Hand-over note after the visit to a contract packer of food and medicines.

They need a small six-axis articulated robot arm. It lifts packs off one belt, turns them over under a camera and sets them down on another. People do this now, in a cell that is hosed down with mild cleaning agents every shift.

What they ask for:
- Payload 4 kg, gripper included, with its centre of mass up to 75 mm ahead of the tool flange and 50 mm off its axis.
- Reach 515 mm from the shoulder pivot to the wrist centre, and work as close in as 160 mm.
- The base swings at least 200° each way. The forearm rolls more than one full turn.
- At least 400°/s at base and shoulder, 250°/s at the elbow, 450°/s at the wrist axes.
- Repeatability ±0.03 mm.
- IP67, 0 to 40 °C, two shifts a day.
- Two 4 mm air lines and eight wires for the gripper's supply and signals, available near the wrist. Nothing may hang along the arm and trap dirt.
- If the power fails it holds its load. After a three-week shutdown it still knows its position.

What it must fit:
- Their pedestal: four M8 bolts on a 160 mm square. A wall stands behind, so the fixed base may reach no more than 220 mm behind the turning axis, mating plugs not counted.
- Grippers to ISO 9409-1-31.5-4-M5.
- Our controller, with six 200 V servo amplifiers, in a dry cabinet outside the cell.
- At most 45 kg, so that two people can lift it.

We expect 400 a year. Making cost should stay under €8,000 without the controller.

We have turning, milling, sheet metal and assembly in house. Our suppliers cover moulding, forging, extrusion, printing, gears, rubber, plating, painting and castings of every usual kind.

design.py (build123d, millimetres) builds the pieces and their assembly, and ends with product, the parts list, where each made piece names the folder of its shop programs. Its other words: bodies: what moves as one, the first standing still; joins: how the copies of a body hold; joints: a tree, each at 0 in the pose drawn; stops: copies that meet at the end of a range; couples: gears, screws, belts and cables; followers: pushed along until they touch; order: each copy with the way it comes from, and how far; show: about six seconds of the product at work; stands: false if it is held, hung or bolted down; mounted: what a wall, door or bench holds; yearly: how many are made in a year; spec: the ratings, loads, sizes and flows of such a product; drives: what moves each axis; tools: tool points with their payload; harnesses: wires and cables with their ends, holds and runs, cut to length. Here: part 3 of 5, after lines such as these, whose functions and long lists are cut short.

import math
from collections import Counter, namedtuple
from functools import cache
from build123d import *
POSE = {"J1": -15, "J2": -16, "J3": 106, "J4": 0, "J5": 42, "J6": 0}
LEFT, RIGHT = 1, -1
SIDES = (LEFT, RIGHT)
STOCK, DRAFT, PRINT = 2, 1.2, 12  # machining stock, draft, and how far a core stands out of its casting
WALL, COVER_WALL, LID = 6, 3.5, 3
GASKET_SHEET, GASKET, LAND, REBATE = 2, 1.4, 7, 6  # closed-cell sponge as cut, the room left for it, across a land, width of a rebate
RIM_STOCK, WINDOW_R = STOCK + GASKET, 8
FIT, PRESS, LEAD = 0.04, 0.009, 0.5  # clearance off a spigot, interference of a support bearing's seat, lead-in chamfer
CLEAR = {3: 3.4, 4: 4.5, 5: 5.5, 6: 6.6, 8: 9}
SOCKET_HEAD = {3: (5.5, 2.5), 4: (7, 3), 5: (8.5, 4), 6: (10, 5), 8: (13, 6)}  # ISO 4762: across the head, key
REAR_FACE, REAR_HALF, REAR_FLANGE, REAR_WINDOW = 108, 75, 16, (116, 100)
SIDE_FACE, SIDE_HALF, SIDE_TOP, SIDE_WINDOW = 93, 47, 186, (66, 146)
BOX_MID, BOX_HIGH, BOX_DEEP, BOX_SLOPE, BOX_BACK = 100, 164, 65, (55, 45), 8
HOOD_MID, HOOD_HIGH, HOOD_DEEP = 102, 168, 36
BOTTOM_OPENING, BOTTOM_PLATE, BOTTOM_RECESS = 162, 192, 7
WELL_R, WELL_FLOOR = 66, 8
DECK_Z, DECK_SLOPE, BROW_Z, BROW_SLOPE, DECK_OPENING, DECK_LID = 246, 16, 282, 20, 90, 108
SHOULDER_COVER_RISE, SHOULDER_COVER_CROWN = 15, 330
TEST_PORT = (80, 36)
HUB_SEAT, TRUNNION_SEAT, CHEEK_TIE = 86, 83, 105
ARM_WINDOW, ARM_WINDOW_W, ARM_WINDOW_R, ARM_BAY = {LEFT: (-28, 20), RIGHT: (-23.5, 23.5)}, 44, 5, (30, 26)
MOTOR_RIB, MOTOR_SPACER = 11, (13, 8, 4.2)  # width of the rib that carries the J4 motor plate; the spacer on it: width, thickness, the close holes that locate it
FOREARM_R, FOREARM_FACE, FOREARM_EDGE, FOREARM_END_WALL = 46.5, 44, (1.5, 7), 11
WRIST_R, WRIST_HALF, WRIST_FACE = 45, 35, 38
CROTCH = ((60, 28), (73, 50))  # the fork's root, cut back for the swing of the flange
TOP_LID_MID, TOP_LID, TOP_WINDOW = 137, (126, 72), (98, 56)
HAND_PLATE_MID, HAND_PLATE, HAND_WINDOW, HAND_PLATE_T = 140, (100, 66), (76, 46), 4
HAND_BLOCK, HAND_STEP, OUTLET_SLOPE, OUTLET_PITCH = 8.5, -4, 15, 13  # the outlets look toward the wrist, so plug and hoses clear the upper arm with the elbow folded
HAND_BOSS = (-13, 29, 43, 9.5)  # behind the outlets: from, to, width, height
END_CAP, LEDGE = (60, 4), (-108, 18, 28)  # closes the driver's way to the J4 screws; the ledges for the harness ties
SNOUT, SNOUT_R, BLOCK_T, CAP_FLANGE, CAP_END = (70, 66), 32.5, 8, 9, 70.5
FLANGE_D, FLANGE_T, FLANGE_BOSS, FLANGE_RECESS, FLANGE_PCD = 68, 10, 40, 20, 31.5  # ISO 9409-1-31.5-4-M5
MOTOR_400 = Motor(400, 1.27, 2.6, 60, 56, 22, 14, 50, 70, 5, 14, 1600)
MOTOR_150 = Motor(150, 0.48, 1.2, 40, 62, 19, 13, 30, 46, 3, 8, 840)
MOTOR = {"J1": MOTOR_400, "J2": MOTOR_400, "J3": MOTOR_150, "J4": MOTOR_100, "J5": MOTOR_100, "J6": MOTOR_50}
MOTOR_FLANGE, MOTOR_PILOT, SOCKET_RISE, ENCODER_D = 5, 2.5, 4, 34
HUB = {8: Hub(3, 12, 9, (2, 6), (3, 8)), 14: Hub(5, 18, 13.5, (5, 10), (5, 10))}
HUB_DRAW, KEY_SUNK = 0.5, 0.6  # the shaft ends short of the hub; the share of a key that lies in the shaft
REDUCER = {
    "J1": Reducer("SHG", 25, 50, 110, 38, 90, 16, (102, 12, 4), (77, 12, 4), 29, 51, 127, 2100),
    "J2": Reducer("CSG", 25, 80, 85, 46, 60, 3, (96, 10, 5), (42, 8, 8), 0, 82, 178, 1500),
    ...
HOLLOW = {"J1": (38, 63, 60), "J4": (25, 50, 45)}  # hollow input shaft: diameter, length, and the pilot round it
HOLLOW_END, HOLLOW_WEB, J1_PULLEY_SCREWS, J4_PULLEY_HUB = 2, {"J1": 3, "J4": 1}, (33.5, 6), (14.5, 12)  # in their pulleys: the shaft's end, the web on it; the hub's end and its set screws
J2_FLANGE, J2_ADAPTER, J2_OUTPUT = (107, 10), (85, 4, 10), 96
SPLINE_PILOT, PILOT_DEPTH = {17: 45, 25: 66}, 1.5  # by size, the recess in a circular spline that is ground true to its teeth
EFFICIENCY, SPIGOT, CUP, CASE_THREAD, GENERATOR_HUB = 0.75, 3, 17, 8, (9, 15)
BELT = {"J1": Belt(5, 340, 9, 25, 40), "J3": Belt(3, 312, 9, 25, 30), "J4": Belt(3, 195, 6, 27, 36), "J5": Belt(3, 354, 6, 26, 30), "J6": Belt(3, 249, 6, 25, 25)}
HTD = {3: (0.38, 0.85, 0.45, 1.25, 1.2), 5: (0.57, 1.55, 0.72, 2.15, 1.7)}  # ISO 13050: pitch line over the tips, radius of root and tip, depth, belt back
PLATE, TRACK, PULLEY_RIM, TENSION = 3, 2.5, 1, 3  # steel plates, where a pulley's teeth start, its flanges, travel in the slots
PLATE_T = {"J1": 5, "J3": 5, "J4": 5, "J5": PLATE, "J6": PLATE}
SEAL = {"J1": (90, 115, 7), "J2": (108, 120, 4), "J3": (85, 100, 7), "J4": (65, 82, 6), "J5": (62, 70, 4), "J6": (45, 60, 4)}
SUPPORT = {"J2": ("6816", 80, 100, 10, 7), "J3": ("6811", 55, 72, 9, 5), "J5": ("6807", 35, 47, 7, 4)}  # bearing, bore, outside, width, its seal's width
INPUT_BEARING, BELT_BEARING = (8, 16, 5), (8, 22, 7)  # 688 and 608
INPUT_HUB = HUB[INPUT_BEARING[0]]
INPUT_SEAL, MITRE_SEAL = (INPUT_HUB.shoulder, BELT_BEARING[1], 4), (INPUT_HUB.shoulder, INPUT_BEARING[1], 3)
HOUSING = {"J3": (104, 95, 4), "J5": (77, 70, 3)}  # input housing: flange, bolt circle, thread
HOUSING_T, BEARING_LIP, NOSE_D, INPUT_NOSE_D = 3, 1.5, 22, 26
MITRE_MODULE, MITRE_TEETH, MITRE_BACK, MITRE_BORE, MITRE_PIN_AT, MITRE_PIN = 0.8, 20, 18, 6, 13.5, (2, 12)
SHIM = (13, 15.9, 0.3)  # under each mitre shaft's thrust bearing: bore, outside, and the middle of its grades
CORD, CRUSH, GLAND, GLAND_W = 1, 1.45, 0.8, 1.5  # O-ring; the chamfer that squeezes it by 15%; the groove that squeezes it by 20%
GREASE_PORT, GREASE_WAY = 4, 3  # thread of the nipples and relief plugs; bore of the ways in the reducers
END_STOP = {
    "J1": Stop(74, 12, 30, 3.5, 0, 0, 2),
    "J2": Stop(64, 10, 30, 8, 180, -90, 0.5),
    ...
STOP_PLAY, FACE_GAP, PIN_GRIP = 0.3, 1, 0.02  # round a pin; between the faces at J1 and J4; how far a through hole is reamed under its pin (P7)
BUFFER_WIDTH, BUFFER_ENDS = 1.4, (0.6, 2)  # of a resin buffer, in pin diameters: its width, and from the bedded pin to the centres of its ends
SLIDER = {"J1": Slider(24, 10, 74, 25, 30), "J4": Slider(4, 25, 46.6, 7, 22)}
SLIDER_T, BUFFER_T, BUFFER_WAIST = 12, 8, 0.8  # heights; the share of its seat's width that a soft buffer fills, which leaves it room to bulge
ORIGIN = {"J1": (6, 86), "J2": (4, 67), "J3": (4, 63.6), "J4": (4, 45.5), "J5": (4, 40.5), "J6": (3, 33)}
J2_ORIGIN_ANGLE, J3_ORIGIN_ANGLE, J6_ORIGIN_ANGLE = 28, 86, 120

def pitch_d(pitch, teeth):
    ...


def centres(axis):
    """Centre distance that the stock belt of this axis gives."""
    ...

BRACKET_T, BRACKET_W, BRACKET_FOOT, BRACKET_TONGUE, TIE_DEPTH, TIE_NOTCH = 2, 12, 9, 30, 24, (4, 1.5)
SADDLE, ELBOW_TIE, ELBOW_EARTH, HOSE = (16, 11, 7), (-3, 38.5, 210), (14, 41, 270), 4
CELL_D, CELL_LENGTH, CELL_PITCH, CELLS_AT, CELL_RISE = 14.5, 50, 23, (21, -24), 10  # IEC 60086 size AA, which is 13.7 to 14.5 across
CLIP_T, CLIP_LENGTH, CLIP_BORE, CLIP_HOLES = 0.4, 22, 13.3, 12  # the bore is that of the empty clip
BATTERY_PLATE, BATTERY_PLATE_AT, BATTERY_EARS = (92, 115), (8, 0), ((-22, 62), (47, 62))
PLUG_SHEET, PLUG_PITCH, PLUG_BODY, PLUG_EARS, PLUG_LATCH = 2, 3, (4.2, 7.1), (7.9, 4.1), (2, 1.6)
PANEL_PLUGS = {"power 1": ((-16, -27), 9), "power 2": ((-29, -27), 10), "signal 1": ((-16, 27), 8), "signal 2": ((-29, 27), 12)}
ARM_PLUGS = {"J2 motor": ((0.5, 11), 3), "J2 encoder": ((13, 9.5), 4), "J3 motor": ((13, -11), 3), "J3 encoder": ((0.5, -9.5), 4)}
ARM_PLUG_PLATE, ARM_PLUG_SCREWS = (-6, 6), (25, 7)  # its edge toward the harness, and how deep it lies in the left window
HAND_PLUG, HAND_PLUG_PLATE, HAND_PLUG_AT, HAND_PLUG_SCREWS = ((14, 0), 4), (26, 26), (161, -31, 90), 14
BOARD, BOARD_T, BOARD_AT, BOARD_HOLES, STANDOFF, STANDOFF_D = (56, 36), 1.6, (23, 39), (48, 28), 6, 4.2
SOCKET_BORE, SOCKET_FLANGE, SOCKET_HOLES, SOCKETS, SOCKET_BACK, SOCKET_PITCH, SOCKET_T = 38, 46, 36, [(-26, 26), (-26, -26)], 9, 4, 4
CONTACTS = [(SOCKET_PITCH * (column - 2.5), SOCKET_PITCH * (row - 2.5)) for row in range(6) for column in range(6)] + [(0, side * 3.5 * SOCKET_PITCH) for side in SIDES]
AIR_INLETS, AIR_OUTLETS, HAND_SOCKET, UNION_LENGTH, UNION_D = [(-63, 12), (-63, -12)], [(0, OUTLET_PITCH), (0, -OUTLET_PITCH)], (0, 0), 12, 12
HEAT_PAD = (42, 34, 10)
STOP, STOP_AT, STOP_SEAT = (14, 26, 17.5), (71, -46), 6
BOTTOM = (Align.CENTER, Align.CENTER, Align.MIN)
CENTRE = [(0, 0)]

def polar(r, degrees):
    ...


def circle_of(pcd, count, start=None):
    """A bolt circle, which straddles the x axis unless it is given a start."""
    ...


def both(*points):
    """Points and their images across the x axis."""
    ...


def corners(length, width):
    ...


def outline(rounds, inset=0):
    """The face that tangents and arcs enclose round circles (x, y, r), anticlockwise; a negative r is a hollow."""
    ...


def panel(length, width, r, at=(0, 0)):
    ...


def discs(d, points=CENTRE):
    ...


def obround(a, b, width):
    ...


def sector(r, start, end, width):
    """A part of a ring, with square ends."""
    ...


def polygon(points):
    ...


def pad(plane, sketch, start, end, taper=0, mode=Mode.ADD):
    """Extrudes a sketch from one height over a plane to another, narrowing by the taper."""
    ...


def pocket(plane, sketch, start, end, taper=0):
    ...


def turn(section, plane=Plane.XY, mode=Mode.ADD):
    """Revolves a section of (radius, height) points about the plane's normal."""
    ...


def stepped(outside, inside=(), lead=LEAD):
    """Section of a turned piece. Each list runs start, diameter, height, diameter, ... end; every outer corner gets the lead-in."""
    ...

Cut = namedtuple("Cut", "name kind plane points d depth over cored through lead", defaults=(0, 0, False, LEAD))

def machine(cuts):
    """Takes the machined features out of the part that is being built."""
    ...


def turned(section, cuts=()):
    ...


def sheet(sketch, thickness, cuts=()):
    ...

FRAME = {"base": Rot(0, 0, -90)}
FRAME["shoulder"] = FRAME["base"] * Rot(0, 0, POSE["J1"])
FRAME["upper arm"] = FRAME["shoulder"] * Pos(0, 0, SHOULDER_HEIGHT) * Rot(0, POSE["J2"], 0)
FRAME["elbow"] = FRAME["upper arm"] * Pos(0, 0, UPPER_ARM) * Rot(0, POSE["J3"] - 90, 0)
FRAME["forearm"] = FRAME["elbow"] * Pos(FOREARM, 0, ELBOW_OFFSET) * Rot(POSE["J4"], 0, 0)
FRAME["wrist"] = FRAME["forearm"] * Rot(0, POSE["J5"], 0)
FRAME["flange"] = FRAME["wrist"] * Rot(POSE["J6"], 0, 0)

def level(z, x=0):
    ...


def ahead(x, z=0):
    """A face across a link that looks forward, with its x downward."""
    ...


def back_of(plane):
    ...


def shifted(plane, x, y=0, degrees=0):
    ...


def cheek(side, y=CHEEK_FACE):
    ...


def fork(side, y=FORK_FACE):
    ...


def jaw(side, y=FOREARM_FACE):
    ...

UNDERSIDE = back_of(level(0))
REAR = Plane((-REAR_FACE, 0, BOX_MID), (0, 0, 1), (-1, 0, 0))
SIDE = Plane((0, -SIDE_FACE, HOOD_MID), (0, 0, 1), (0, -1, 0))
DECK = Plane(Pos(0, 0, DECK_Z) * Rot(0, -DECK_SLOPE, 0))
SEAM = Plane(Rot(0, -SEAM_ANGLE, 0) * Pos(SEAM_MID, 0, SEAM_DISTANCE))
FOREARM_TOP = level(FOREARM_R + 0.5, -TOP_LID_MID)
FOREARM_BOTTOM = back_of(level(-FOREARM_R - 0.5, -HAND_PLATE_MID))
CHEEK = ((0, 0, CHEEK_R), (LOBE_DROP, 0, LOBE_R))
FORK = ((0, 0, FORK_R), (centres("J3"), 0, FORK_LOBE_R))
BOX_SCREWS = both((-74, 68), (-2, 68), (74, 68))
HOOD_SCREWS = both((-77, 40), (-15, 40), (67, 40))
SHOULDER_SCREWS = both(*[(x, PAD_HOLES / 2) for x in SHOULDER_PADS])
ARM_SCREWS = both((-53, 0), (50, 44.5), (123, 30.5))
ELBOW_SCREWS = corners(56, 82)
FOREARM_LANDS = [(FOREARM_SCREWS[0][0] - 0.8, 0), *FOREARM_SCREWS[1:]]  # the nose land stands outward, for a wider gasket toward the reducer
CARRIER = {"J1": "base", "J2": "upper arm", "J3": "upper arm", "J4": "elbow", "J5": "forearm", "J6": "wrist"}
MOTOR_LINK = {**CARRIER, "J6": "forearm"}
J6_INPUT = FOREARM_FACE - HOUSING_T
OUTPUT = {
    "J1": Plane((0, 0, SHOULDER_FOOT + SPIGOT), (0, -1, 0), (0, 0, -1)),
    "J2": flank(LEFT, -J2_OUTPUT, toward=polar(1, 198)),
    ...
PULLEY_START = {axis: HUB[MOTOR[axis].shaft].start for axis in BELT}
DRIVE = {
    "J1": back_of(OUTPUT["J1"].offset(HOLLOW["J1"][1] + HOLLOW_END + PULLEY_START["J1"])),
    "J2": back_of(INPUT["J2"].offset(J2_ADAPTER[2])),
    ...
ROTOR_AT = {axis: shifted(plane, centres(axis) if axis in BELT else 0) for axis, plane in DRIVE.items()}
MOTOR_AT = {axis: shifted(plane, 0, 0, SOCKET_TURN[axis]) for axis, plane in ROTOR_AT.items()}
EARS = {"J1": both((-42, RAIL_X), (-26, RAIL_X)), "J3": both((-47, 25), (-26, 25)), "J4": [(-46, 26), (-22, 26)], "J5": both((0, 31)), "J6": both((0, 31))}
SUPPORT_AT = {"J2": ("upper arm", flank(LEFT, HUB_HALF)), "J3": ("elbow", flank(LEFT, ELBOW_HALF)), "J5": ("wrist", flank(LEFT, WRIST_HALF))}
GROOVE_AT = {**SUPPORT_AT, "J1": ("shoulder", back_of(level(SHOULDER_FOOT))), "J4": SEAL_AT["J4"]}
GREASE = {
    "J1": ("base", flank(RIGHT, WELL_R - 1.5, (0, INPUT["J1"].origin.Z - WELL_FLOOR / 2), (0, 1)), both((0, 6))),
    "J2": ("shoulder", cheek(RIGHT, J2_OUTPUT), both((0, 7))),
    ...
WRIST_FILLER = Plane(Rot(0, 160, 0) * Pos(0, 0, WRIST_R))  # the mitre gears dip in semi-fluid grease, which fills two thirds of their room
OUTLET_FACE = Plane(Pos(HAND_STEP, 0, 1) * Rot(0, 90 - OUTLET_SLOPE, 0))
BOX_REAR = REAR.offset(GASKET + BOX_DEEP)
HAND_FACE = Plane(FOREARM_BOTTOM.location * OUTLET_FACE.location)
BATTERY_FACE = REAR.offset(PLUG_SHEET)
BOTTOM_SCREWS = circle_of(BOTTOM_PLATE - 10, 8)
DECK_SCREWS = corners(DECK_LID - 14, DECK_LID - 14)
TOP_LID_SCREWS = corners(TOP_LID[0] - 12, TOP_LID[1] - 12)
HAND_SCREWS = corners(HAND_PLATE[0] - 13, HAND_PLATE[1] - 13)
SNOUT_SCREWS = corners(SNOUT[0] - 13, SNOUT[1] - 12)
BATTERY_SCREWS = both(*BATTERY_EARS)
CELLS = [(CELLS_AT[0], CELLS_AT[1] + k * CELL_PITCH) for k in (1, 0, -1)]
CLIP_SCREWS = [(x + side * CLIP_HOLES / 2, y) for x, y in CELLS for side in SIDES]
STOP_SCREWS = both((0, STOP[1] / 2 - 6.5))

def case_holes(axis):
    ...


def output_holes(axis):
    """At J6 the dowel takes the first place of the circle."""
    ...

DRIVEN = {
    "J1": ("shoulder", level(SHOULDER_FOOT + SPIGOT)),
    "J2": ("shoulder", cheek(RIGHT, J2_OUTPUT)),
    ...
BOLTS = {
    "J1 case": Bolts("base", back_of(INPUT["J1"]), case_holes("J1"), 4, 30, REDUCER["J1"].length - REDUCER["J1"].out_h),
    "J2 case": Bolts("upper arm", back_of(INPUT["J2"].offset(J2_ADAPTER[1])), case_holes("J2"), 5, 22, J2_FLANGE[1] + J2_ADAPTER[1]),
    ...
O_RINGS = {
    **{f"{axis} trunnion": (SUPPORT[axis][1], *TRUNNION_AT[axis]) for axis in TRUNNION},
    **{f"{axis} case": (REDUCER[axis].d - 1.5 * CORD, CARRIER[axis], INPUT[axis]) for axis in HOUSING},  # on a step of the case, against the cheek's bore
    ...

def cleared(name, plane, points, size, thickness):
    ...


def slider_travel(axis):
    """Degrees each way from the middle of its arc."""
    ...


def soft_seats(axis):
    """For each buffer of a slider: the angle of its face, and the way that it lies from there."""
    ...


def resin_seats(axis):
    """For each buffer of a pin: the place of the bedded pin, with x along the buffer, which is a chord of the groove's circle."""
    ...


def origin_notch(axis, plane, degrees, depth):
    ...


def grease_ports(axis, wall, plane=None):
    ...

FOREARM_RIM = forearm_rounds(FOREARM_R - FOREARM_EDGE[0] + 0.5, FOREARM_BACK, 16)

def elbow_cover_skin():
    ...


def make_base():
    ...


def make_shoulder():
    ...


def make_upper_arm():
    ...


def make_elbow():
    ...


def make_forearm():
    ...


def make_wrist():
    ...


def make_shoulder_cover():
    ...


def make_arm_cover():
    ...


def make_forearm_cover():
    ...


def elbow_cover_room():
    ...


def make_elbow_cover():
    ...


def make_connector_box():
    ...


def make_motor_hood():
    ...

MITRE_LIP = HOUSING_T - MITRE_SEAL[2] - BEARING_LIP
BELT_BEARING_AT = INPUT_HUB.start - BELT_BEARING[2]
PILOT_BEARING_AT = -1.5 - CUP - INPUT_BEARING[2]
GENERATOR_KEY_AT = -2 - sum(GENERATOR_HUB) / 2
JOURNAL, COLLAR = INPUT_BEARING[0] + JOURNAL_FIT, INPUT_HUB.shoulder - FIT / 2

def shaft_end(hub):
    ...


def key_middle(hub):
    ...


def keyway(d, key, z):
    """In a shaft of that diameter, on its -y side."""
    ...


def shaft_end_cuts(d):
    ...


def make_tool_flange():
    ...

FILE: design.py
def j6_block_cuts():
    nose, top, web, unit = WRIST_FACE - MITRE_BACK, FOREARM_FACE + HOUSING_T - WRIST_FACE, J6_INPUT - WRIST_FACE, REDUCER["J6"]
    end, lip = UNDERSIDE.offset(nose), top - MITRE_SEAL[2] - BEARING_LIP
    return [
        Cut("nose", "boss", end, CENTRE, 100, nose - 2, cored=NOSE_D),
        Cut("spigot", "boss", UNDERSIDE.offset(2), CENTRE, 100, 2, cored=unit.d),
        Cut("bearing seat", "bore", end, CENTRE, INPUT_BEARING[1] + FIT / 2, nose + lip + SHIM[2]),
        Cut("seal seat", "bore", level(top), CENTRE, *MITRE_SEAL[1:]),
        Cut("bearing lip", "drill", UNDERSIDE.offset(-lip), CENTRE, INPUT_BEARING[1] - 2, BEARING_LIP, through=True),
        Cut("joint face", "boss", level(top), CENTRE, 100, top - BLOCK_T, cored=NOSE_D),
        Cut("reducer seat", "boss", level(BLOCK_T), CENTRE, unit.d - FIT / 2, BLOCK_T - web, cored=NOSE_D),
        cleared("case screws", level(web), case_holes("J6"), 3, web + 2),
        cleared("snout screws", level(BLOCK_T), SNOUT_SCREWS, 4, BLOCK_T),
    ]


def make_j6_block():
    with BuildPart() as part:
        pad(Plane.XY, panel(*SNOUT, 6), MITRE_BACK - WRIST_FACE, FOREARM_FACE + HOUSING_T - WRIST_FACE)
        machine(j6_block_cuts())
    return part.part


CAP_LENGTH = CAP_END - WRIST_FACE - BLOCK_T


def j6_cap_cuts():
    return [
        Cut("barrel", "boss", level(CAP_LENGTH), CENTRE, 100, CAP_LENGTH - CAP_FLANGE, cored=2 * SNOUT_R),
        Cut("reducer and seal bore", "bore", level(CAP_LENGTH), CENTRE, SEAL["J6"][1], CAP_LENGTH, through=True),
        cleared("snout screws", level(CAP_FLANGE), SNOUT_SCREWS, 4, CAP_FLANGE),
        Cut("O-ring seat", "chamfer", UNDERSIDE, CENTRE, SEAL["J6"][1], CRUSH, lead=CRUSH),
        origin_notch("J6", level(CAP_LENGTH), J6_ORIGIN_ANGLE, FLANGE_T / 2),
        grease_ports("J6", 8, Plane(ahead(WRIST_FACE + BLOCK_T).location.inverse() * GREASE["J6"][1].location)),
    ]


def make_j6_cap():
    return sheet(panel(*SNOUT, 6), CAP_LENGTH, j6_cap_cuts())


def hand_plate_cuts():
    (length, width), (start, end, across, high), outlets = HAND_PLATE, HAND_BOSS, [*AIR_OUTLETS, HAND_SOCKET]
    front, r = length / 2 + 2 - HAND_STEP, 9
    passes = [((-length / 2, y), (length / 2 + r, y)) for _, y in both((0, across / 2 + r))] + [both((x, across / 2 + r)) for x in (end + r, end + 2 * r, start - r, start - 2.5 * r, start - 4 * r)]
    return [
        Cut("step", "face", shifted(level(HAND_PLATE_T), HAND_STEP + front / 2, 0, 90), CENTRE, (width + 4, front), 0, HAND_BLOCK - HAND_PLATE_T),
        Cut("screw seats", "spot", level(HAND_BLOCK), HAND_SCREWS[2:], 8.5, HAND_BLOCK - HAND_PLATE_T),
        cleared("screws", level(HAND_PLATE_T), HAND_SCREWS, 4, HAND_PLATE_T),
        Cut("joint face", "slot", UNDERSIDE.offset(high), passes, 2 * r, high),
        Cut("room behind the outlets", "slot", UNDERSIDE, [both((start - x, across / 2 - 5)) for x in (5, 13)], 10, HAND_BLOCK - 4),
        Cut("troughs for plug and hoses", "spot", OUTLET_FACE.offset(38), outlets, UNION_D + 0.5, 38),
        Cut("air outlets and hand socket", "tap", OUTLET_FACE, outlets, 10, UNION_LENGTH, through=True),
    ]


def make_hand_plate():
    with BuildPart() as part:
        pad(Plane.XY, panel(*HAND_PLATE, 6), -HAND_BOSS[3], HAND_BLOCK)
        machine(hand_plate_cuts())
    return part.part


def stop_cuts():
    return [Cut("screw seats", "spot", level(STOP[2]), STOP_SCREWS, 8, STOP[2] - STOP_SEAT), cleared("screws", level(STOP_SEAT), STOP_SCREWS, 4, STOP_SEAT)]


def make_j2_stop():
    return sheet(panel(*STOP[:2], 3), STOP[2], stop_cuts())


# ---------------------------------------------------------------- sheet pieces and gaskets
def pierced(face, *holes):
    """A flat outline less groups of holes, each a diameter and its places."""
    with BuildSketch() as sketch:
        add(face)
        for d, points in holes:
            with Locations(*points):
                Circle(d / 2, mode=Mode.SUBTRACT)
    return sketch.sketch

def motor_plate_flat(axis):
    motor, (x, y) = MOTOR[axis], EARS[axis][0]
    half = motor.square / 2
    with BuildSketch() as sketch:
        RectangleRounded(2 * half, 2 * half, 4)
        if axis == "J1":
            add(panel(30, 2 * y + 12, 5, (x + 8, 0)))
        elif axis == "J3":  # a broad foot leads the motor's heat into the casting
            add(outline([(x - 2, y + 1, 6), (x - 2, -y - 1, 6), (-half, -y - 1, 6), (-6, 6 - half, 4), (-6, half - 6, 4), (-half, y + 1, 6)]))
        elif axis == "J4":  # one foot beside the belt carries the motor and its heat, and passes the reducer's pulley on the way out
            r = MOTOR_SPACER[0] / 2
            add(outline([(x - TENSION, y, r), (4 - half, half - 4, 4), (half - 4, half - 4, 4), (0, y, r)]) - panel(2 * half, 2 * (y - r), 4, (-2 * half, 0)))
        else:
            RectangleRounded(16, 2 * y + 11, 4)
        Circle(motor.pilot / 2 + 0.15, mode=Mode.SUBTRACT)
        with Locations(*EARS[axis]):
            SlotCenterToCenter(TENSION, CLEAR[4], mode=Mode.SUBTRACT)
    return sketch.sketch


def motor_plate_cuts(axis):
    return [Cut("motor screws", "tap", level(PLATE_T[axis]), circle_of(MOTOR[axis].pcd, 4), MOTOR[axis].screw, PLATE_T[axis], through=True)]


def make_motor_plate(axis):
    return sheet(motor_plate_flat(axis), PLATE_T[axis], motor_plate_cuts(axis))


def motor_spacer_flat():
    return obround(*EARS["J4"], MOTOR_SPACER[0])


def motor_spacer_cuts():
    return [Cut("screws", "drill", level(MOTOR_SPACER[1]), EARS["J4"], MOTOR_SPACER[2], MOTOR_SPACER[1], through=True)]


def make_motor_spacer():
    """Bedded in thermal paste under the J4 motor plate. With it and the tie bracket out, the motor has room to tilt and leave through the elbow's cover."""
    return sheet(motor_spacer_flat(), MOTOR_SPACER[1], motor_spacer_cuts())


def slider_flat(axis):
    return sector(END_STOP[axis].r, -SLIDER[axis].half, SLIDER[axis].half, SLIDER[axis].width)


def make_stop_slider(axis):
    return sheet(slider_flat(axis), SLIDER_T)


def soft_buffer_flat(axis):
    """A curved strip, whose round heel fills the end of its seat."""
    *_, r, width, length = SLIDER[axis]
    with BuildSketch() as sketch:
        add(sector(r, 0, length, BUFFER_WAIST * width))
        add(discs(width, [polar(r, length)]))
    return sketch.sketch


def make_soft_buffer(axis):  # polyurethane of 55 Shore D
    return sheet(soft_buffer_flat(axis), BUFFER_T)


def resin_buffer_flat(axis):
    pin = END_STOP[axis].pin
    return pierced(obround(*((k * pin, 0) for k in BUFFER_ENDS), BUFFER_WIDTH * pin + 2 * FIT), (pin + FIT, CENTRE))


def make_resin_buffer(axis):
    return sheet(resin_buffer_flat(axis), END_STOP[axis].depth)


def bottom_plate_flat():
    return pierced(discs(BOTTOM_PLATE), (CLEAR[4], BOTTOM_SCREWS))


def deck_lid_flat():
    return pierced(panel(DECK_LID, DECK_LID, 8), (CLEAR[4], DECK_SCREWS))


def forearm_lid_flat():
    return pierced(panel(*TOP_LID, 6), (CLEAR[4], TOP_LID_SCREWS))


def make_bottom_plate():
    return sheet(bottom_plate_flat(), PLATE)


def make_deck_lid():
    return sheet(deck_lid_flat(), LID)


def make_forearm_lid():
    return sheet(forearm_lid_flat(), LID)


def around(centre, points):
    return [(centre[0] + x, centre[1] + y) for x, y in points]


def plug_cut_outs(plugs):
    """The ears of a panel plug snap in behind the sheet; its rows lie along y."""
    with BuildSketch() as sketch:
        for (x, y), contacts in plugs:
            with Locations((x, y)):
                for more, width in (PLUG_BODY, PLUG_EARS):
                    Rectangle(width, PLUG_PITCH * contacts + more)
            with Locations((x + PLUG_BODY[1] / 2, y)):
                Rectangle(2 * PLUG_LATCH[1], PLUG_LATCH[0])
    return sketch.sketch


def battery_plate_flat():
    ears = [obround((x, y), (x, -y), 11) for x, y in BATTERY_EARS]
    return pierced(panel(*BATTERY_PLATE, 4, BATTERY_PLATE_AT) + ears - plug_cut_outs(PANEL_PLUGS.values()), (CLEAR[4], BATTERY_SCREWS))


def battery_plate_cuts():
    top = level(PLUG_SHEET)
    return [
        Cut("clip screws", "tap", top, CLIP_SCREWS, 3, PLUG_SHEET, through=True),
        Cut("standoffs", "drill", top, around(BOARD_AT, corners(*BOARD_HOLES)), STANDOFF_D, PLUG_SHEET, through=True),
    ]


def make_battery_plate():
    return sheet(battery_plate_flat(), PLUG_SHEET, battery_plate_cuts())


def arm_plug_plate_flat():
    start, end, (bay, width), play = ARM_PLUG_PLATE[0], ARM_WINDOW[LEFT][1], ARM_BAY, 0.4
    face = panel(end - play - start, ARM_WINDOW_W - 2 * play, ARM_WINDOW_R, ((start + end - play) / 2, 0)) + panel(bay - play, width - 4 * play, ARM_WINDOW_R, ((bay - play) / 2, 0))
    return pierced(face - plug_cut_outs(ARM_PLUGS.values()), (CLEAR[3], BOLTS["arm plugs"].points))


def make_arm_plug_plate():
    return sheet(arm_plug_plate_flat(), PLUG_SHEET)


def hand_plug_plate_flat():
    return pierced(panel(*HAND_PLUG_PLATE, 3, (HAND_PLUG_PLATE[0] / 2 - 4.5, 0)) - plug_cut_outs([HAND_PLUG]), (CLEAR[3], BOLTS["hand plug"].points))


def make_hand_plug_plate():
    return sheet(hand_plug_plate_flat(), PLUG_SHEET)


def make_tie_bracket():
    """Its foot lies on a face beside a window, and its tongue goes in through the window."""
    t, half = BRACKET_T, BRACKET_W / 2
    with BuildPart() as part:
        with BuildSketch(Plane.XZ) as profile:
            Polygon((-half, 0), (BRACKET_FOOT, 0), (BRACKET_FOOT, -BRACKET_TONGUE), (BRACKET_FOOT + t, -BRACKET_TONGUE), (BRACKET_FOOT + t, t), (-half, t), align=None)
            fillet(profile.vertices().sort_by_distance((BRACKET_FOOT + t, t))[0], 2 * t)
            fillet(profile.vertices().sort_by_distance((BRACKET_FOOT, 0))[0], t)
        extrude(amount=half, both=True)
        Hole(CLEAR[4] / 2)
        with Locations(*[(BRACKET_FOOT, side * half, -TIE_DEPTH) for side in SIDES]):  # notches keep the tie from sliding off
            Box(3 * t, 2 * TIE_NOTCH[1], TIE_NOTCH[0], mode=Mode.SUBTRACT)
    return part.part


def make_battery_board():
    return sheet(pierced(panel(*BOARD, 0), (3.2, corners(*BOARD_HOLES))), BOARD_T)


def heat_pad_flat():
    return panel(*HEAT_PAD[:2], 3)


def make_heat_pad():  # squeezed between the J1 motor and its hood
    return sheet(heat_pad_flat(), HEAT_PAD[2])


def rim_of(skin):
    return Face(section(skin, Plane.XY, mode=Mode.PRIVATE).face().outer_wire())


def in_rebate(window):
    """Outside and inside of the gasket round a window, which is a diameter or a length and a width."""
    margins = (REBATE - 0.2, 0.3)
    if isinstance(window, tuple):
        return *(panel(window[0] + 2 * m, window[1] + 2 * m, WINDOW_R + m) for m in margins), [], 0
    return *(discs(window + 2 * m) for m in margins), [], 0


@cache
def gasket_flat(name):
    """A cast cover's gasket has an eye that fits round each land."""
    outer, inner, lands, eye = {
        "bottom": lambda: in_rebate(BOTTOM_OPENING),
        "box": lambda: (panel(BOX_HIGH, 2 * REAR_HALF, 5), panel(BOX_HIGH - 11, 2 * REAR_HALF - 11, 2), BOX_SCREWS, 16),
        "hood": lambda: (panel(HOOD_HIGH, 2 * SIDE_HALF, 5), panel(HOOD_HIGH - 11, 2 * SIDE_HALF - 11, 2), HOOD_SCREWS, 15),
        "deck": lambda: in_rebate(DECK_OPENING),
        "shoulder": lambda: (outline(CHEEK), outline(CHEEK, 5), SHOULDER_SCREWS, 16),
        "arm": lambda: (outline(FORK), outline(FORK, 4), ARM_SCREWS, 16),
        "elbow": lambda: (rim_of(elbow_cover_skin()), rim_of(elbow_cover_room()), ELBOW_SCREWS, 0),
        "forearm": lambda: (outline(FOREARM_RIM, 0.8), outline(FOREARM_RIM, 5), FOREARM_LANDS, 15),
        "lid": lambda: in_rebate(TOP_WINDOW),
        "hand plate": lambda: in_rebate(HAND_WINDOW),
    }[name]()
    window = pierced(inner, (eye, lands)).faces().sort_by(SortBy.AREA)[-1] if eye else inner
    with BuildSketch() as sketch:
        add(pierced(outer, (LAND + 0.2, lands)) if lands else outer)
        add(offset(offset(window, -1, mode=Mode.PRIVATE), 1, mode=Mode.PRIVATE) if eye else window, mode=Mode.SUBTRACT)
    return sketch.sketch


def make_gasket(name):  # self-adhesive on one side; as cut, before its cover squeezes it
    return sheet(gasket_flat(name), GASKET_SHEET)


# ---------------------------------------------------------------- bought parts
def motor_shell(m):
    """The square of a motor's body, with its corners relieved for the screws."""
    with BuildSketch() as sketch:
        Rectangle(m.square, m.square)
        for x, y in circle_of(m.pcd, 4):
            add(obround((x, y), (2 * x, 2 * y), SOCKET_HEAD[m.screw][0] + 2), mode=Mode.SUBTRACT)
    return sketch.sketch


def motor_sockets(m):
    """The mouths of the power and encoder sockets, with z out of them. The large motor's power plug lies along its side, so that it passes the J2 bore plugged in."""
    power, encoder, side = 8 - m.stator, -m.stator - m.brake - m.encoder / 2, m.square / 2 + SOCKET_RISE
    if m == MOTOR_400:
        return Plane((0, side, power - 5), (1, 0, 0), (0, 0, -1)), Plane((0, ENCODER_D / 2 + SOCKET_RISE, encoder), (1, 0, 0), (0, 1, 0))
    return [Plane((0, side, z), (1, 0, 0), (0, 1, 0)) for z in (power, encoder)]


def make_stator(m):
    with BuildPart() as part:
        pad(Plane.XY, pierced(panel(m.square, m.square, 3), (CLEAR[m.screw], circle_of(m.pcd, 4))), 0, -MOTOR_FLANGE)
        pad(Plane.XY, motor_shell(m), -MOTOR_FLANGE, -m.stator)
        Cylinder(m.pilot / 2, MOTOR_PILOT, align=BOTTOM)
        pad(motor_sockets(m)[0], panel(14, 9, 0), 0, -10 if m == MOTOR_400 else -2 * SOCKET_RISE)
        turn(stepped((-m.stator, m.shaft + 0.1, 6 - m.stator, m.square / 2 + 1, -8, HUB[m.shaft].shoulder + 0.1, MOTOR_PILOT), lead=0), mode=Mode.SUBTRACT)
    return part.part


def make_brake(m):
    with BuildPart() as part:
        pad(Plane.XY, motor_shell(m), -m.stator, -m.stator - m.brake)
        turn(stepped((-m.stator - m.brake, m.shaft + 1, -m.stator - 6, 0.7 * m.square + 1, -m.stator), lead=0), mode=Mode.SUBTRACT)
    return part.part


def make_encoder(m):
    front, mouth = -m.stator - m.brake, motor_sockets(m)[1]
    with BuildPart() as part:
        turn(stepped((front - m.encoder, ENCODER_D, front), lead=1.5))
        pad(mouth, panel(12, 8, 0), 0, -mouth.origin.Y)
        pocket(Plane.XY, discs(ENCODER_D - 5), front, front - 7)
    return part.part


def make_rotor(m):
    """Shaft with magnets, brake disc and code disc."""
    d, back, hub = m.shaft - FIT / 2, -m.stator - m.brake, HUB[m.shaft]
    steps = (back - 4, ENCODER_D - 9, back - 3, d, -m.stator - 5.9, 0.7 * m.square, -m.stator - 3, d, 6.1 - m.stator, m.square / 2, -8.1, hub.shoulder, hub.start, d, shaft_end(hub))
    return turned(stepped(steps, lead=0), shaft_end_cuts(m.shaft))


def race(unit, play=0):
    """The vee of the crossed roller bearing, from the output side on."""
    r, z = (unit.out_d / 2 - 2, (unit.out_h + unit.length - 5) / 2) if unit.bore else (unit.out_d / 2, (unit.out_h + unit.length - CUP) / 2)
    return [(r + play, z - 2.5), (r + 2.5 + play, z), (r + play, z + 2.5)]


def spline_r(unit):
    return unit.size * 1.27


def make_output_bearing(axis):
    unit = REDUCER[axis]
    vee, end, r = race(unit, 0.05), unit.length - (5 if unit.bore else CUP), (unit.d - FIT) / 2
    with BuildPart() as part:
        turn([(vee[0][0], unit.out_h), *vee, (vee[0][0], end), (r, end), (r, unit.out_h + LEAD), (r - LEAD, unit.out_h)])
        if unit.bore:
            pocket(Plane.XY, discs(CLEAR[unit.case[2]], case_holes(axis)), 0, end)
    return part.part


def output_depth(axis):
    return BOLTS[f"{axis} output"].length - BOLTS[f"{axis} output"].grip + 1.5


def grease_face(axis):
    return Plane(OUTPUT[axis].location.inverse() * GREASE[axis][1].location)


def make_circular_spline(axis):
    unit = REDUCER[axis]
    teeth, end = spline_r(unit) + 0.2, unit.length
    with BuildPart() as part:
        if unit.bore:  # in the hollow units it is the output
            vee, shaft = race(unit), HOLLOW[axis][0] / 2 + 0.05
            turn([(shaft, 0), (unit.out_d / 2 - LEAD, 0), (unit.out_d / 2, LEAD), (unit.out_d / 2, unit.out_h - 0.5), (vee[0][0], unit.out_h - 0.5), *vee, (vee[0][0], end - 5.5), (teeth + 2, end - 5.5), (teeth + 2, 15), (teeth, 15), (teeth, 6), (shaft, 6)])
            pocket(Plane.XY, discs(unit.out[2], output_holes(axis)), 0, output_depth(axis))
        else:
            flange = (end - J2_FLANGE[1], J2_FLANGE[0]) if axis == "J2" else ()
            gland = (end - GLAND_W, O_RINGS[f"{axis} case"][0]) if axis in HOUSING else ()
            pilot = (end - PILOT_DEPTH - 0.3, SPLINE_PILOT[unit.size]) if axis != "J6" else ()
            turn(stepped((end - CUP, unit.d - FIT, *flange, *gland, end), (end - CUP, 2 * teeth + 3, end - 9, 2 * teeth, *pilot, end), 0))
            d, deep = (CLEAR[unit.case[2]], J2_FLANGE[1]) if flange else (unit.case[2], CASE_THREAD)
            pocket(Plane.XY, discs(d, case_holes(axis)), end, end - deep)
        if axis == "J6":
            pocket(grease_face(axis), discs(GREASE_WAY, GREASE[axis][2]), 0, -SNOUT[0] / 2)
    return part.part


def make_flexspline(axis):
    unit = REDUCER[axis]
    r, end = spline_r(unit), unit.length
    with BuildPart() as part:
        if unit.bore:  # a hat, with the cover that carries the hollow shaft
            shaft, _, pilot = HOLLOW[axis]
            turn([(r - 0.6, 7), (r, 7), (r, end - 5), (unit.d / 2, end - 5), (unit.d / 2, end), (pilot / 2, end), (pilot / 2, end + 6), (shaft / 2 + 0.05, end + 6), (shaft / 2 + 0.05, end - 5), (r - 0.6, end - 5)])
            pocket(Plane.XY, discs(CLEAR[unit.case[2]], case_holes(axis)), 0, end)
            ways = GREASE[axis][2]
            if axis == "J1":  # they come in through the pilot
                pocket(grease_face(axis), discs(GREASE_WAY, ways), 0, pilot / 2 - 7 - WELL_R)
                ways = around((pilot / 2 - 6, 0), ways)
            pocket(Plane.XY, discs(GREASE_WAY - 0.5, ways), end - 5, end + WELL_FLOOR / 2)
        else:  # a cup on the output flange
            hub = unit.out_d / 2
            turn([(0, 0), (hub - LEAD, 0), (hub, LEAD), *race(unit), (hub, end - CUP - 0.1), (r - 2, end - CUP - 0.1), (r - 2, end - CUP + 0.2), (r, end - CUP + 1), (r, end - 2), (r - 0.6, end - 2), (r - 0.6, end - CUP + 1.5), (r - 4, end - CUP), (0, end - CUP)])
            pocket(Plane.XY, discs(unit.out[2], output_holes(axis)), 0, output_depth(axis))
            if axis == "J2":
                pocket(Plane.XY, discs(GREASE_PORT, GREASE[axis][2]), 0, CASE_THREAD)
                pocket(Plane.XY, discs(GREASE_WAY, GREASE[axis][2]), 0, end)
            else:  # seat of the input shaft's inner bearing; at J6, room for its end screw
                pocket(Plane.XY, discs(INPUT_BEARING[1] + FIT / 4), end + 0.7 + PILOT_BEARING_AT, end)
            if axis == "J6":
                pocket(Plane.XY, discs(5.02, [(FLANGE_PCD / 2, 0)]), 0, 5)
    return part.part


def keyed_bore(d, key, side=-1):
    """A hub's bore with its keyway, toward that side of y."""
    return discs(d) + panel(key[0] + FIT / 2, key[0], 0, (0, side * d / 2))


def make_wave_generator(axis):
    unit = REDUCER[axis]
    cam, end = 2 * spline_r(unit) - 1.4, unit.length
    near, far = (end - depth for depth in GENERATOR_HUB)
    with BuildPart() as part:
        if unit.bore:
            d, length, _ = HOLLOW[axis]
            turn(stepped((1, d - FIT / 2, 6.1, cam, 15, d - FIT / 2, length), (1, unit.bore, length), 0))
            if axis == "J1":
                pocket(Plane.XY, discs(3, BOLTS["J1 pulley"].points), length - CASE_THREAD, length)
            else:
                seat = keyway(d, INPUT_HUB.key, length + HOLLOW_END - J4_PULLEY_HUB[1] + 1)
                machine([seat._replace(plane=Plane(Rot(0, 0, 180) * seat.plane.location))])
            return part.part
        dish = (INPUT_NOSE_D if axis in HOUSING else NOSE_D) / 2 + 1
        turn([(0, far), (dish, far), (cam / 2, end - 10), (cam / 2, end - 2), *([(0, end - 2)] if axis == "J2" else [(dish, end - 2), (dish, near), (0, near)])])
        if axis in HOUSING:  # it lies between the shaft's collar and the inner bearing; a set screw locks its key
            pad(Plane.XY, discs(INPUT_BEARING[0] + 2.6), end + 1 + PILOT_BEARING_AT + INPUT_BEARING[2], far)
            pocket(Plane.XY, keyed_bore(INPUT_BEARING[0] + FIT / 2, INPUT_HUB.key), 0, end)
            pocket(Plane.XZ, discs(3, [(0, (near + far) / 2)]), 0, cam)
        else:  # it is clamped on the shaft's end
            d, face = (MOTOR_400.shaft, end + J2_ADAPTER[2]) if axis == "J2" else (INPUT_BEARING[0], end - HOUSING_T)
            hub = HUB[d]
            pad(Plane.XY, discs(hub.shoulder + 3 * (axis == "J2")), near, face - hub.start)
            pocket(Plane.XY, discs(hub.shoulder + 1), 0, face - hub.start - hub.length)
            pocket(Plane.XY, keyed_bore(d, hub.key, 1), 0, face)
    return part.part


def tip_r(pitch, teeth):
    return pitch_d(pitch, teeth) / 2 - HTD[pitch][0]


def make_pulley(axis, which):
    """A hobbed stock pulley, bored to order. The motor's has the flanges; the plain one enters the belt's loop from the side."""
    belt, bore = BELT[axis], MOTOR[axis].shaft
    teeth, top, hub = getattr(belt, f"{which}_teeth"), TRACK + belt.width + 1, HUB[bore]
    r, (_, root, tip, deep, back) = tip_r(belt.pitch, teeth), HTD[belt.pitch]
    rounds = [(*polar(r - deep + root, 180 * k / teeth), -root) if k % 2 else (*polar(r - tip, 180 * k / teeth), tip) for k in range(2 * teeth)]
    with BuildPart() as part:
        pad(Plane.XY, outline(rounds), TRACK, top)
        for z in (TRACK - PULLEY_RIM, top) * (which == "motor"):
            pad(Plane.XY, discs(round(2 * (r + back) + 1.5)), z, z + PULLEY_RIM)
        if which == "motor" or axis not in HOLLOW:
            pad(Plane.XY, discs(hub.shoulder + 3 * (axis == "J1")), 0, TRACK)
            pocket(Plane.XY, keyed_bore(bore, hub.key), 0, hub.length)
            pocket(Plane.XY, discs(hub.shoulder + 1), hub.length, 2 * top)
            return part.part
        bore = HOLLOW[axis][0]
        pad(Plane.XY, discs(bore + (8 if axis == "J1" else 5)), HOLLOW_END - HOLLOW_WEB[axis], top)
        if axis == "J4":
            pad(Plane.XY, discs(bore + 8), top, J4_PULLEY_HUB[0])
        pocket(Plane.XY, discs(REDUCER[axis].bore + 0.2), -TRACK, top)
        pocket(Plane.XY, discs(bore) if axis == "J1" else keyed_bore(bore, INPUT_HUB.key), HOLLOW_END, 2 * top)
        if axis == "J1":
            pocket(Plane.XY, discs(CLEAR[3], BOLTS["J1 pulley"].points), -TRACK, top)
        else:
            for face in (Plane.XZ, Plane.YZ):
                pocket(face, discs(3, [(0, J4_PULLEY_HUB[1])]), 0, bore)
    return part.part


def make_belt(axis):  # without its teeth
    b = BELT[axis]
    wheels = [(0, 0, tip_r(b.pitch, b.input_teeth)), (centres(axis), 0, tip_r(b.pitch, b.motor_teeth))]
    return sheet(outline(wheels, -HTD[b.pitch][4]) - outline(wheels), b.width)


def make_shim():
    """Its grade moves a mitre shaft with its pinned gear. The two are chosen on a dry build for 0.05 to 0.1 of backlash, before the bearings are set."""
    return turned(stepped((0, SHIM[1], SHIM[2]), (0, SHIM[0], SHIM[2]), 0))


def make_mitre_gear():
    """The apex of its pitch cone is the origin."""
    m, r, toe = MITRE_MODULE, MITRE_MODULE * MITRE_TEETH / 2, 0.68
    root = 1.25 * m / math.sqrt(2)
    flank_points = [(-1.6 * m, 0.9 * m), (-0.6 * m, 0.86 * m), (0, 0.72 * m), (0.5 * m, 0.53 * m), (m, 0.29 * m)]
    tooth = flank_points + [(x, -y) for x, y in flank_points[::-1]]
    with BuildPart() as part:
        turn([(MITRE_BORE / 2, toe * (r + root)), (toe * (r - root), toe * (r + root)), (r - root, r + root), (7, r + 2 * root), (7, MITRE_BACK - 0.5), (5, MITRE_BACK - 0.5), (5, MITRE_BACK), (MITRE_BORE / 2, MITRE_BACK)])
        ends = [Plane((k * r, 0, k * r), (1, 0, -1), (1, 0, 1)) * polygon([(k * x, k * y) for x, y in tooth]) for k in (toe + 0.01, 0.99)]
        one = loft(ends, ruled=True, mode=Mode.PRIVATE)
        with PolarLocations(0, MITRE_TEETH, 90 / MITRE_TEETH):
            add(one)
        pocket(Plane.XZ, discs(MITRE_PIN[0], [(0, MITRE_PIN_AT)]), -8, 8)
    return part.part


def make_bearing_ring(bore, outside, width, inner):
    land, track = (bore + k * (outside - bore) / 3 + 0.1 * (not inner) for k in (1, 2))
    edge = width / 4 + 0.02 * inner
    raceway = (0, land, width) if bore == INPUT_BEARING[0] else (0, land, edge, track, width - edge, land, width)
    return turned(stepped(raceway, (0, bore, width), 0.2) if inner else stepped((0, outside, width), raceway, 0.2))


def make_lip_seal(shaft, bore, width):
    r, rim = shaft / 2, bore / 2
    wall = min(1.5, (rim - r) / 3)
    return turned([(r + 0.4, 0), (rim, 0), (rim, -width), (rim - wall, -width), (rim - wall, -wall), (r + wall, -wall), (r + wall, 0.5 - width), (r - 0.03, 1 - width)])


def make_joint_seal(shaft, bore, width):
    """Two lips back to back, with grease between them: water presses the outer one shut, and the gear's grease the inner one."""
    r, rim = shaft / 2, bore / 2
    wall = min(1.5, (rim - r) / 4, width / 4)
    half = [(r - 0.03, width / 2 - 0.7), (r + wall, width / 2 - 0.3), (r + wall + 0.4, wall / 2), (rim - wall, wall / 2), (rim - wall, width / 2), (rim, width / 2)]
    return turned([(r + 0.6, -width / 2), *((x, z - width / 2) for x, z in half), *((x, -z - width / 2) for x, z in half[::-1])])


def make_o_ring(spigot):
    squeezed = CRUSH * (1 - math.sqrt(0.5))
    with BuildPart() as part:
        with Locations((0, 0, -squeezed)):
            Torus(spigot / 2 + squeezed, CORD / 2)
    return part.part


def make_screw(head, d, length):
    across, key = SOCKET_HEAD[d]
    shank = [(0, -length), (0.38 * d, -length), (d / 2, 0.12 * d - length), (d / 2, 0)]
    shape = head.split()[0]
    washer = 0.8 * (shape in ("Washer", "Sealing"))
    with BuildPart() as part:
        if shape in ("Hex", "Sealing"):
            turn(shank + [(0.6 * across, 0), (0.6 * across, washer + 0.55 * d), (0.48 * across, washer + 0.7 * d), (0, washer + 0.7 * d)])
            with BuildSketch():
                RegularPolygon(across / 2, 6, major_radius=False)
            extrude(amount=length, both=True, mode=Mode.INTERSECT)
            if washer:
                Cylinder(across / 2 + 0.75, washer, align=BOTTOM)
            return part.part
        if shape == "Set":
            top, key = 0, d / 2
            turn(shank + [(0, 0)])
        elif shape in ("Button", "End"):
            washer = d / 4 * (shape == "End")
            top, key = 0.55 * d + washer, key - 0.5
            brim = [(hub.shoulder / 2, z) for hub in HUB.values() if washer and hub.screw[0] == d for z in (0, washer)]
            turn(shank + brim + [(0.95 * d, washer), (0.95 * d, washer + 0.08 * d), (0.78 * d, washer + 0.33 * d), (0.42 * d, top), (0, top)])
        else:
            top = d + washer
            turn(shank + [(4.5, 0), (4.5, washer)] * bool(washer) + [(across / 2, washer), (across / 2, top - 0.3), (across / 2 - 0.3, top), (0, top)])
        with BuildSketch(level(top)):
            RegularPolygon(key / 2, 6, major_radius=False)
        extrude(amount=-(0.35 if shape in ("Button", "End") else 0.52) * d, mode=Mode.SUBTRACT)
    return part.part


def make_key(width, length):
    return sheet(obround((0, (width - length) / 2), (0, (length - width) / 2), width), width)


def make_dowel(d, length):
    return turned(stepped((0, d + 0.01, length), lead=d / 10))


def make_spring_pin():  # without its slit
    d, length = MITRE_PIN
    return turned(stepped((-length / 2, d + FIT, length / 2), (-length / 2, d - 0.8, length / 2), 0.1))


def make_grease_nipple():
    with BuildPart() as part:
        with BuildSketch():
            RegularPolygon(3, 6, major_radius=False)
        extrude(amount=2.5)
        pad(Plane.XY, discs(GREASE_PORT), -GREASE_PORT, 0)
        turn([(0, 1), (2, 2.5), (0, 2.5)], mode=Mode.SUBTRACT)
    return part.part


def make_hole_plug():
    return turned(stepped((-5, ORIGIN["J5"][0] + 0.9, 0, 7, 2)))


def make_end_cap():
    d, width = END_CAP
    return turned([(0, 0), (0, -1.5), (d / 2 - 2, -1.5), (d / 2 - 2, -width), (d / 2 - LEAD, -width), (d / 2 + 0.15, 1 - width), (d / 2 + 0.15, 0)])


def make_standoff():
    return turned(stepped((0, STANDOFF_D, STANDOFF), (0, 3, STANDOFF), 0))


def make_cell():
    return turned(stepped((0, CELL_D, CELL_LENGTH)))


def make_cell_clip():
    """Spread by the largest cell, and drawn two tenths into it."""
    r = (CELL_D + CLIP_T) / 2 - 0.2
    with BuildPart() as part:
        with BuildSketch(Plane.YZ):
            with Locations((0, CELL_RISE)):
                Circle(r + CLIP_T / 2)
            Rectangle(2 * r - 2 + 2 * CLIP_T, CELL_RISE, align=BOTTOM[1:])
            add(polygon([(side * (r + x + CLIP_T), CELL_RISE + z) for side, x, z in ((1, -1.6, 3), (1, 0, 6.5), (-1, 0, 6.5), (-1, -1.6, 3))]))
            with Locations((0, CELL_RISE)):
                Circle(r - CLIP_T / 2, mode=Mode.SUBTRACT)
            with Locations((0, CLIP_T)):
                Rectangle(2 * r - 2, CELL_RISE, align=BOTTOM[1:], mode=Mode.SUBTRACT)
            add(polygon([(side * (r + x), CELL_RISE + z) for side, x, z in ((1, -1.6, 3), (1, 1.6, 10), (-1, 1.6, 10), (-1, -1.6, 3))]), mode=Mode.SUBTRACT)
        extrude(amount=CLIP_LENGTH / 2, both=True)
        pocket(Plane.XY, discs(CLEAR[3], [(side * CLIP_HOLES / 2, 0) for side in SIDES]), 0, CLIP_T)
    return part.part


def make_tie_saddle():
    with BuildPart() as part:
        pad(Plane.XY, panel(*SADDLE[:2], 2), 0, SADDLE[2])
        turn(stepped((0, CLEAR[4], 2, 8, SADDLE[2]), lead=0), mode=Mode.SUBTRACT)
        with Locations((0, 0, SADDLE[2] - 2)):
            Box(5, SADDLE[1], 1.4, mode=Mode.SUBTRACT)
    return part.part


def make_cable_socket():
    with BuildPart() as part:
        turn(stepped((-SOCKET_BACK, SOCKET_BORE, 0, SOCKET_BORE + 1, 20)))
        pad(Plane.XY, pierced(panel(SOCKET_FLANGE, SOCKET_FLANGE, 4), (CLEAR[3], corners(SOCKET_HOLES, SOCKET_HOLES))), 0, SOCKET_T)
        pocket(Plane.XY, discs(SOCKET_BORE - 4) - panel(4, 3, 0, (SOCKET_BORE / 2 - 2, 0)), 8, 20)
        with Locations((0, 0, 8)), Locations(*CONTACTS):
            Cylinder(0.7, 7, align=BOTTOM)
    return part.part


def make_union(bore, depth=None):  # without the captive O-ring under its head and the hexagon socket in its mouth
    """A round bulkhead fitting with an M10 x 1 shank."""
    with BuildPart() as part:
        turn(stepped((-UNION_LENGTH, 8, -8, 10, 0, UNION_D, 3, 9, 4.5), lead=0.3))
        with Locations((0, 0, 4.5)):
            Hole(bore / 2, depth)
    return part.part


# ---------------------------------------------------------------- where the copies lie
def on(link, plane, z=0):
    return FRAME[link] * plane.offset(z).location


def at_screw(name):
    return on(BOLTS[name].link, BOLTS[name].face)


def reducer_at(axis):
    return on(CARRIER[axis], OUTPUT[axis])


def output_at(axis):
    return on(DRIVEN[axis][0], back_of(DRIVEN[axis][1]))


def shaft_at(axis, z=0):
    return on(CARRIER[axis], DRIVE[axis], z)


def belt_at(axis):
    return drive_at(axis, PULLEY_START[axis] + TRACK + 0.5)


def drive_at(axis, z=0):
    return on(MOTOR_LINK[axis], DRIVE[axis], z)


def rotor_at(axis, z=0):
    return on(MOTOR_LINK[axis], ROTOR_AT[axis], z)


def pulley_at(axis, which):
    return (rotor_at if which == "motor" else shaft_at)(axis, PULLEY_START[axis])


def motors(motor, planes):
    return [on(MOTOR_LINK[axis], planes[axis]) for axis in MOTOR if MOTOR[axis] == motor]


def radial(place, r, z):
    """On the -y side of a shaft, looking outward."""
    return place * Pos(0, -r, z) * Rot(90, 0, 0)


def in_groove(axis, degrees, z):
    return on(*GROOVE_AT[axis], z) * Pos(*polar(END_STOP[axis].r, degrees))


def stop_pin_at(axis):
    stop = END_STOP[axis]
    return in_groove(axis, stop.start + POSE[axis] * (1 if axis in SLIDER else -1), STOP_PLAY - stop.depth)


def resin_buffers_at(*axes):
    return [on(*GROOVE_AT[axis], -END_STOP[axis].depth) * seat for axis in axes for seat in resin_seats(axis)]


def soft_buffers_at(axis):
    """The two are alike; one lies upside down."""
    middle = on(*GROOVE_AT[axis], -END_STOP[axis].depth - STOP_PLAY - BUFFER_T / 2)
    return [middle * Rot(0, 0, face) * Rot(90 - 90 * way, 0, 0) * Pos(0, 0, -BUFFER_T / 2) for face, way in soft_seats(axis)]


SLIDER_POSE = {"J1": 0, "J4": slider_travel("J4")}


def slider_at(axis):
    return on(*GROOVE_AT[axis], FACE_GAP - FIT - SLIDER_T) * Rot(0, 0, END_STOP[axis].start + 180 + SLIDER_POSE[axis])

# The four shafts that run in small ball bearings: the body of the shaft, the link round it, and its place
SHAFTS = [("J3 input", "upper arm", drive_at("J3")), ("J5 input", "forearm", drive_at("J5")), ("J6 cross shaft", "forearm", shaft_at("J6")), ("J6 input", "wrist", on("wrist", ahead(FOREARM_FACE)))]
INPUT_SHAFTS, MITRE_SHAFTS = ([place for *_, place in pair] for pair in (SHAFTS[:2], SHAFTS[2:]))
BELT_BEARINGS = [place * Pos(0, 0, BELT_BEARING_AT) for place in INPUT_SHAFTS]
SMALL_BEARINGS = [place * Pos(0, 0, PILOT_BEARING_AT) for place in INPUT_SHAFTS] + [place * Pos(0, 0, z) for place in MITRE_SHAFTS for z in (MITRE_LIP - INPUT_BEARING[2], MITRE_BACK - FOREARM_FACE)]
MITRE_GEARS = [place * Pos(0, 0, -FOREARM_FACE) for place in MITRE_SHAFTS]
BRACKETS = [at_screw(f"{name} tie") for name in ("base", "shoulder", "arm", "elbow")]
SADDLES = [at_screw(f"{name} saddle") for name in ("cheek", "fork", "forearm", "return")]
CLIPS = [on("base", BATTERY_FACE) * Pos(*at) for at in CELLS]
CELL_PLACES = [clip * Pos(-CELL_LENGTH / 2, 0, CELL_RISE) * Rot(0, 90, 0) for clip in CLIPS]
UNIONS = [on("base", BOX_REAR) * Pos(*p) for p in AIR_INLETS] + [on("forearm", HAND_FACE) * Pos(*p) for p in AIR_OUTLETS]
SOCKET_PLACES = [at_screw(f"socket {k}") for k in (1, 2)]
HAND_SOCKET_PLACE = on("forearm", HAND_FACE) * Pos(*HAND_SOCKET)
END_CAP_PLACE = on("forearm", ahead(-CROTCH[0][0] - 1))
HOLE_PLUGS = [on("shoulder", cheek(RIGHT, HUB_SEAT + STOCK)) * Pos(*polar(ORIGIN["J2"][1], 90 + J2_ORIGIN_ANGLE)), on("forearm", jaw(LEFT)) * Pos(ORIGIN["J5"][1], 0)]
NIPPLES = {axis: on(link, face) * Pos(*ports[0]) for axis, (link, face, ports) in GREASE.items() if axis != "J6"}

# Every clamped hub and every key: the body that it turns with, and the shaft's place and diameter; a key's size and its middle on the shaft
HUBS = {**{f"{axis} rotor": (rotor_at(axis), m.shaft) for axis, m in MOTOR.items()}, **{body: (place, INPUT_BEARING[0]) for body, _, place in SHAFTS}}
KEYS = {body: (body, place, d, HUB[d].key, key_middle(HUB[d])) for body, (place, d) in HUBS.items()}
KEYS |= {f"{axis} generator": (f"{axis} input", drive_at(axis), JOURNAL, INPUT_HUB.key, GENERATOR_KEY_AT) for axis in HOUSING}
KEYS["J4 input"] = "J4 input", pulley_at("J4", "input"), HOLLOW["J4"][0], INPUT_HUB.key, J4_PULLEY_HUB[1] - 1
KEY_PLACES = {name: radial(place, d / 2 - KEY_SUNK * size[0], z) for name, (_, place, d, size, z) in KEYS.items()}
OVER_KEY = (1 - KEY_SUNK) * INPUT_HUB.key[0]

# Every set of screws: its kind, the body that it moves with, and its places
SCREWS = {name: ((b.head, b.size, b.length), "J1 input" if name == "J1 pulley" else b.link, [on(b.link, b.face, b.grip) * Pos(*p) for p in b.points]) for name, b in BOLTS.items()}
for body, (place, d) in HUBS.items():
    SCREWS[f"{body} end"] = ("End screw", *HUB[d].screw), body, [place * Pos(0, 0, HUB[d].start + HUB[d].length)]
for axis in HOUSING:
    SCREWS[f"{axis} generator"] = ("Set screw", 3, 4), f"{axis} input", [radial(drive_at(axis), JOURNAL / 2 + OVER_KEY + 4, GENERATOR_KEY_AT + 1)]
for name, degrees, lift in (("J4 pulley key", 0, OVER_KEY), ("J4 pulley", 90, 0)):
    SCREWS[name] = ("Set screw", 3, 4), "J4 input", [radial(pulley_at("J4", "input") * Rot(0, 0, degrees), HOLLOW["J4"][0] / 2 + lift + 4, J4_PULLEY_HUB[1])]
for axis, (link, face, ports) in GREASE.items():  # all plugs are set with thread sealant
    SCREWS[f"{axis} grease plug"] = ("Button screw" if axis in NIPPLES else "Button screw A4", GREASE_PORT, 4), link, [on(link, face) * Pos(*p) for p in ports[axis in NIPPLES :]]
SCREWS["wrist filler"] = ("Set screw A4", 6, 6), "wrist", [on("wrist", WRIST_FILLER, -0.5)]
for side in SIDES:  # after the leak test
    SCREWS[f"test plug {side}"] = ("Set screw A4", 6, 6), "shoulder", [on("shoulder", cheek(side), SHOULDER_COVER_RISE - 3) * Pos(*TEST_PORT)]


def screws(*kind):
    screw = make_screw(*kind)
    return [place * screw for its, _, places in SCREWS.values() if its == kind for place in places]


def copies(piece, places):
    return [place * piece for place in places]


def keys(size):
    return copies(make_key(*size), [KEY_PLACES[name] for name, (*_, its, _) in KEYS.items() if its == size])


def o_rings(d):
    return copies(make_o_ring(d), [on(link, face) for its, link, face in O_RINGS.values() if its == d])


def each_side(link, face, z=0):
    return [on(link, face(side), z) for side in SIDES]


def bearing_at(axis):
    return on(*SUPPORT_AT[axis], -sum(SUPPORT[axis][3:]))


if __name__ == "__main__":
    assembly = Compound(children=[
        FRAME["base"] * make_base(),  # Base-1
        FRAME["shoulder"] * make_shoulder(),  # Shoulder-1
        FRAME["upper arm"] * make_upper_arm(),  # Upper arm-1
        FRAME["elbow"] * make_elbow(),  # Elbow-1
        FRAME["forearm"] * make_forearm(),  # Forearm-1
        FRAME["wrist"] * make_wrist(),  # Wrist-1
        on(*DRIVEN["J6"]) * make_tool_flange(),  # Tool flange-1
        on("base", REAR, GASKET) * make_connector_box(),  # Connector box-1
        on("base", SIDE, GASKET) * make_motor_hood(),  # Motor hood-1
        on("base", SIDE, GASKET + HOOD_DEEP - COVER_WALL - 0.5 - HEAT_PAD[2]) * make_heat_pad(),  # Heat pad-1
        at_screw("bottom plate") * make_bottom_plate(),  # Bottom plate-1
        on("shoulder", DECK) * make_deck_lid(),  # Deck lid-1
        at_screw("J2 stop") * make_j2_stop(),  # J2 stop-1
        *copies(make_shoulder_cover(), each_side("shoulder", cheek, GASKET)),  # Shoulder cover
        *copies(make_arm_cover(), each_side("upper arm", fork, GASKET)),  # Arm cover
        on("elbow", SEAM, GASKET) * make_elbow_cover(),  # Elbow cover-1
        *copies(make_forearm_cover(), each_side("forearm", jaw, GASKET)),  # Forearm cover
        on("forearm", FOREARM_TOP) * make_forearm_lid(),  # Forearm lid-1
        on("forearm", FOREARM_BOTTOM) * make_hand_plate(),  # Hand plate-1
        on("base", UNDERSIDE, -BOTTOM_RECESS - GASKET) * make_gasket("bottom"),  # Bottom gasket-1
        on("base", REAR, GASKET - GASKET_SHEET) * make_gasket("box"),  # Box gasket-1
        on("base", SIDE, GASKET - GASKET_SHEET) * make_gasket("hood"),  # Hood gasket-1
        on("shoulder", DECK, -GASKET) * make_gasket("deck"),  # Deck gasket-1
        *copies(make_gasket("shoulder"), each_side("shoulder", cheek, GASKET - GASKET_SHEET)),  # Shoulder gasket
        *copies(make_gasket("arm"), each_side("upper arm", fork, GASKET - GASKET_SHEET)),  # Arm gasket
        on("elbow", SEAM, GASKET - GASKET_SHEET) * make_gasket("elbow"),  # Elbow gasket-1
        *copies(make_gasket("forearm"), each_side("forearm", jaw, GASKET - GASKET_SHEET)),  # Forearm gasket
        on("forearm", FOREARM_TOP, -GASKET) * make_gasket("lid"),  # Lid gasket-1
        on("forearm", FOREARM_BOTTOM, -GASKET) * make_gasket("hand plate"),  # Hand plate gasket-1
        *copies(make_stator(MOTOR_400), motors(MOTOR_400, MOTOR_AT)),  # Stator 400 W
        *copies(make_brake(MOTOR_400), motors(MOTOR_400, MOTOR_AT)),  # Brake 400 W
        *copies(make_encoder(MOTOR_400), motors(MOTOR_400, MOTOR_AT)),  # Encoder 400 W
        *copies(make_rotor(MOTOR_400), motors(MOTOR_400, ROTOR_AT)),  # Rotor 400 W
        *copies(make_stator(MOTOR_150), motors(MOTOR_150, MOTOR_AT)),  # Stator 150 W
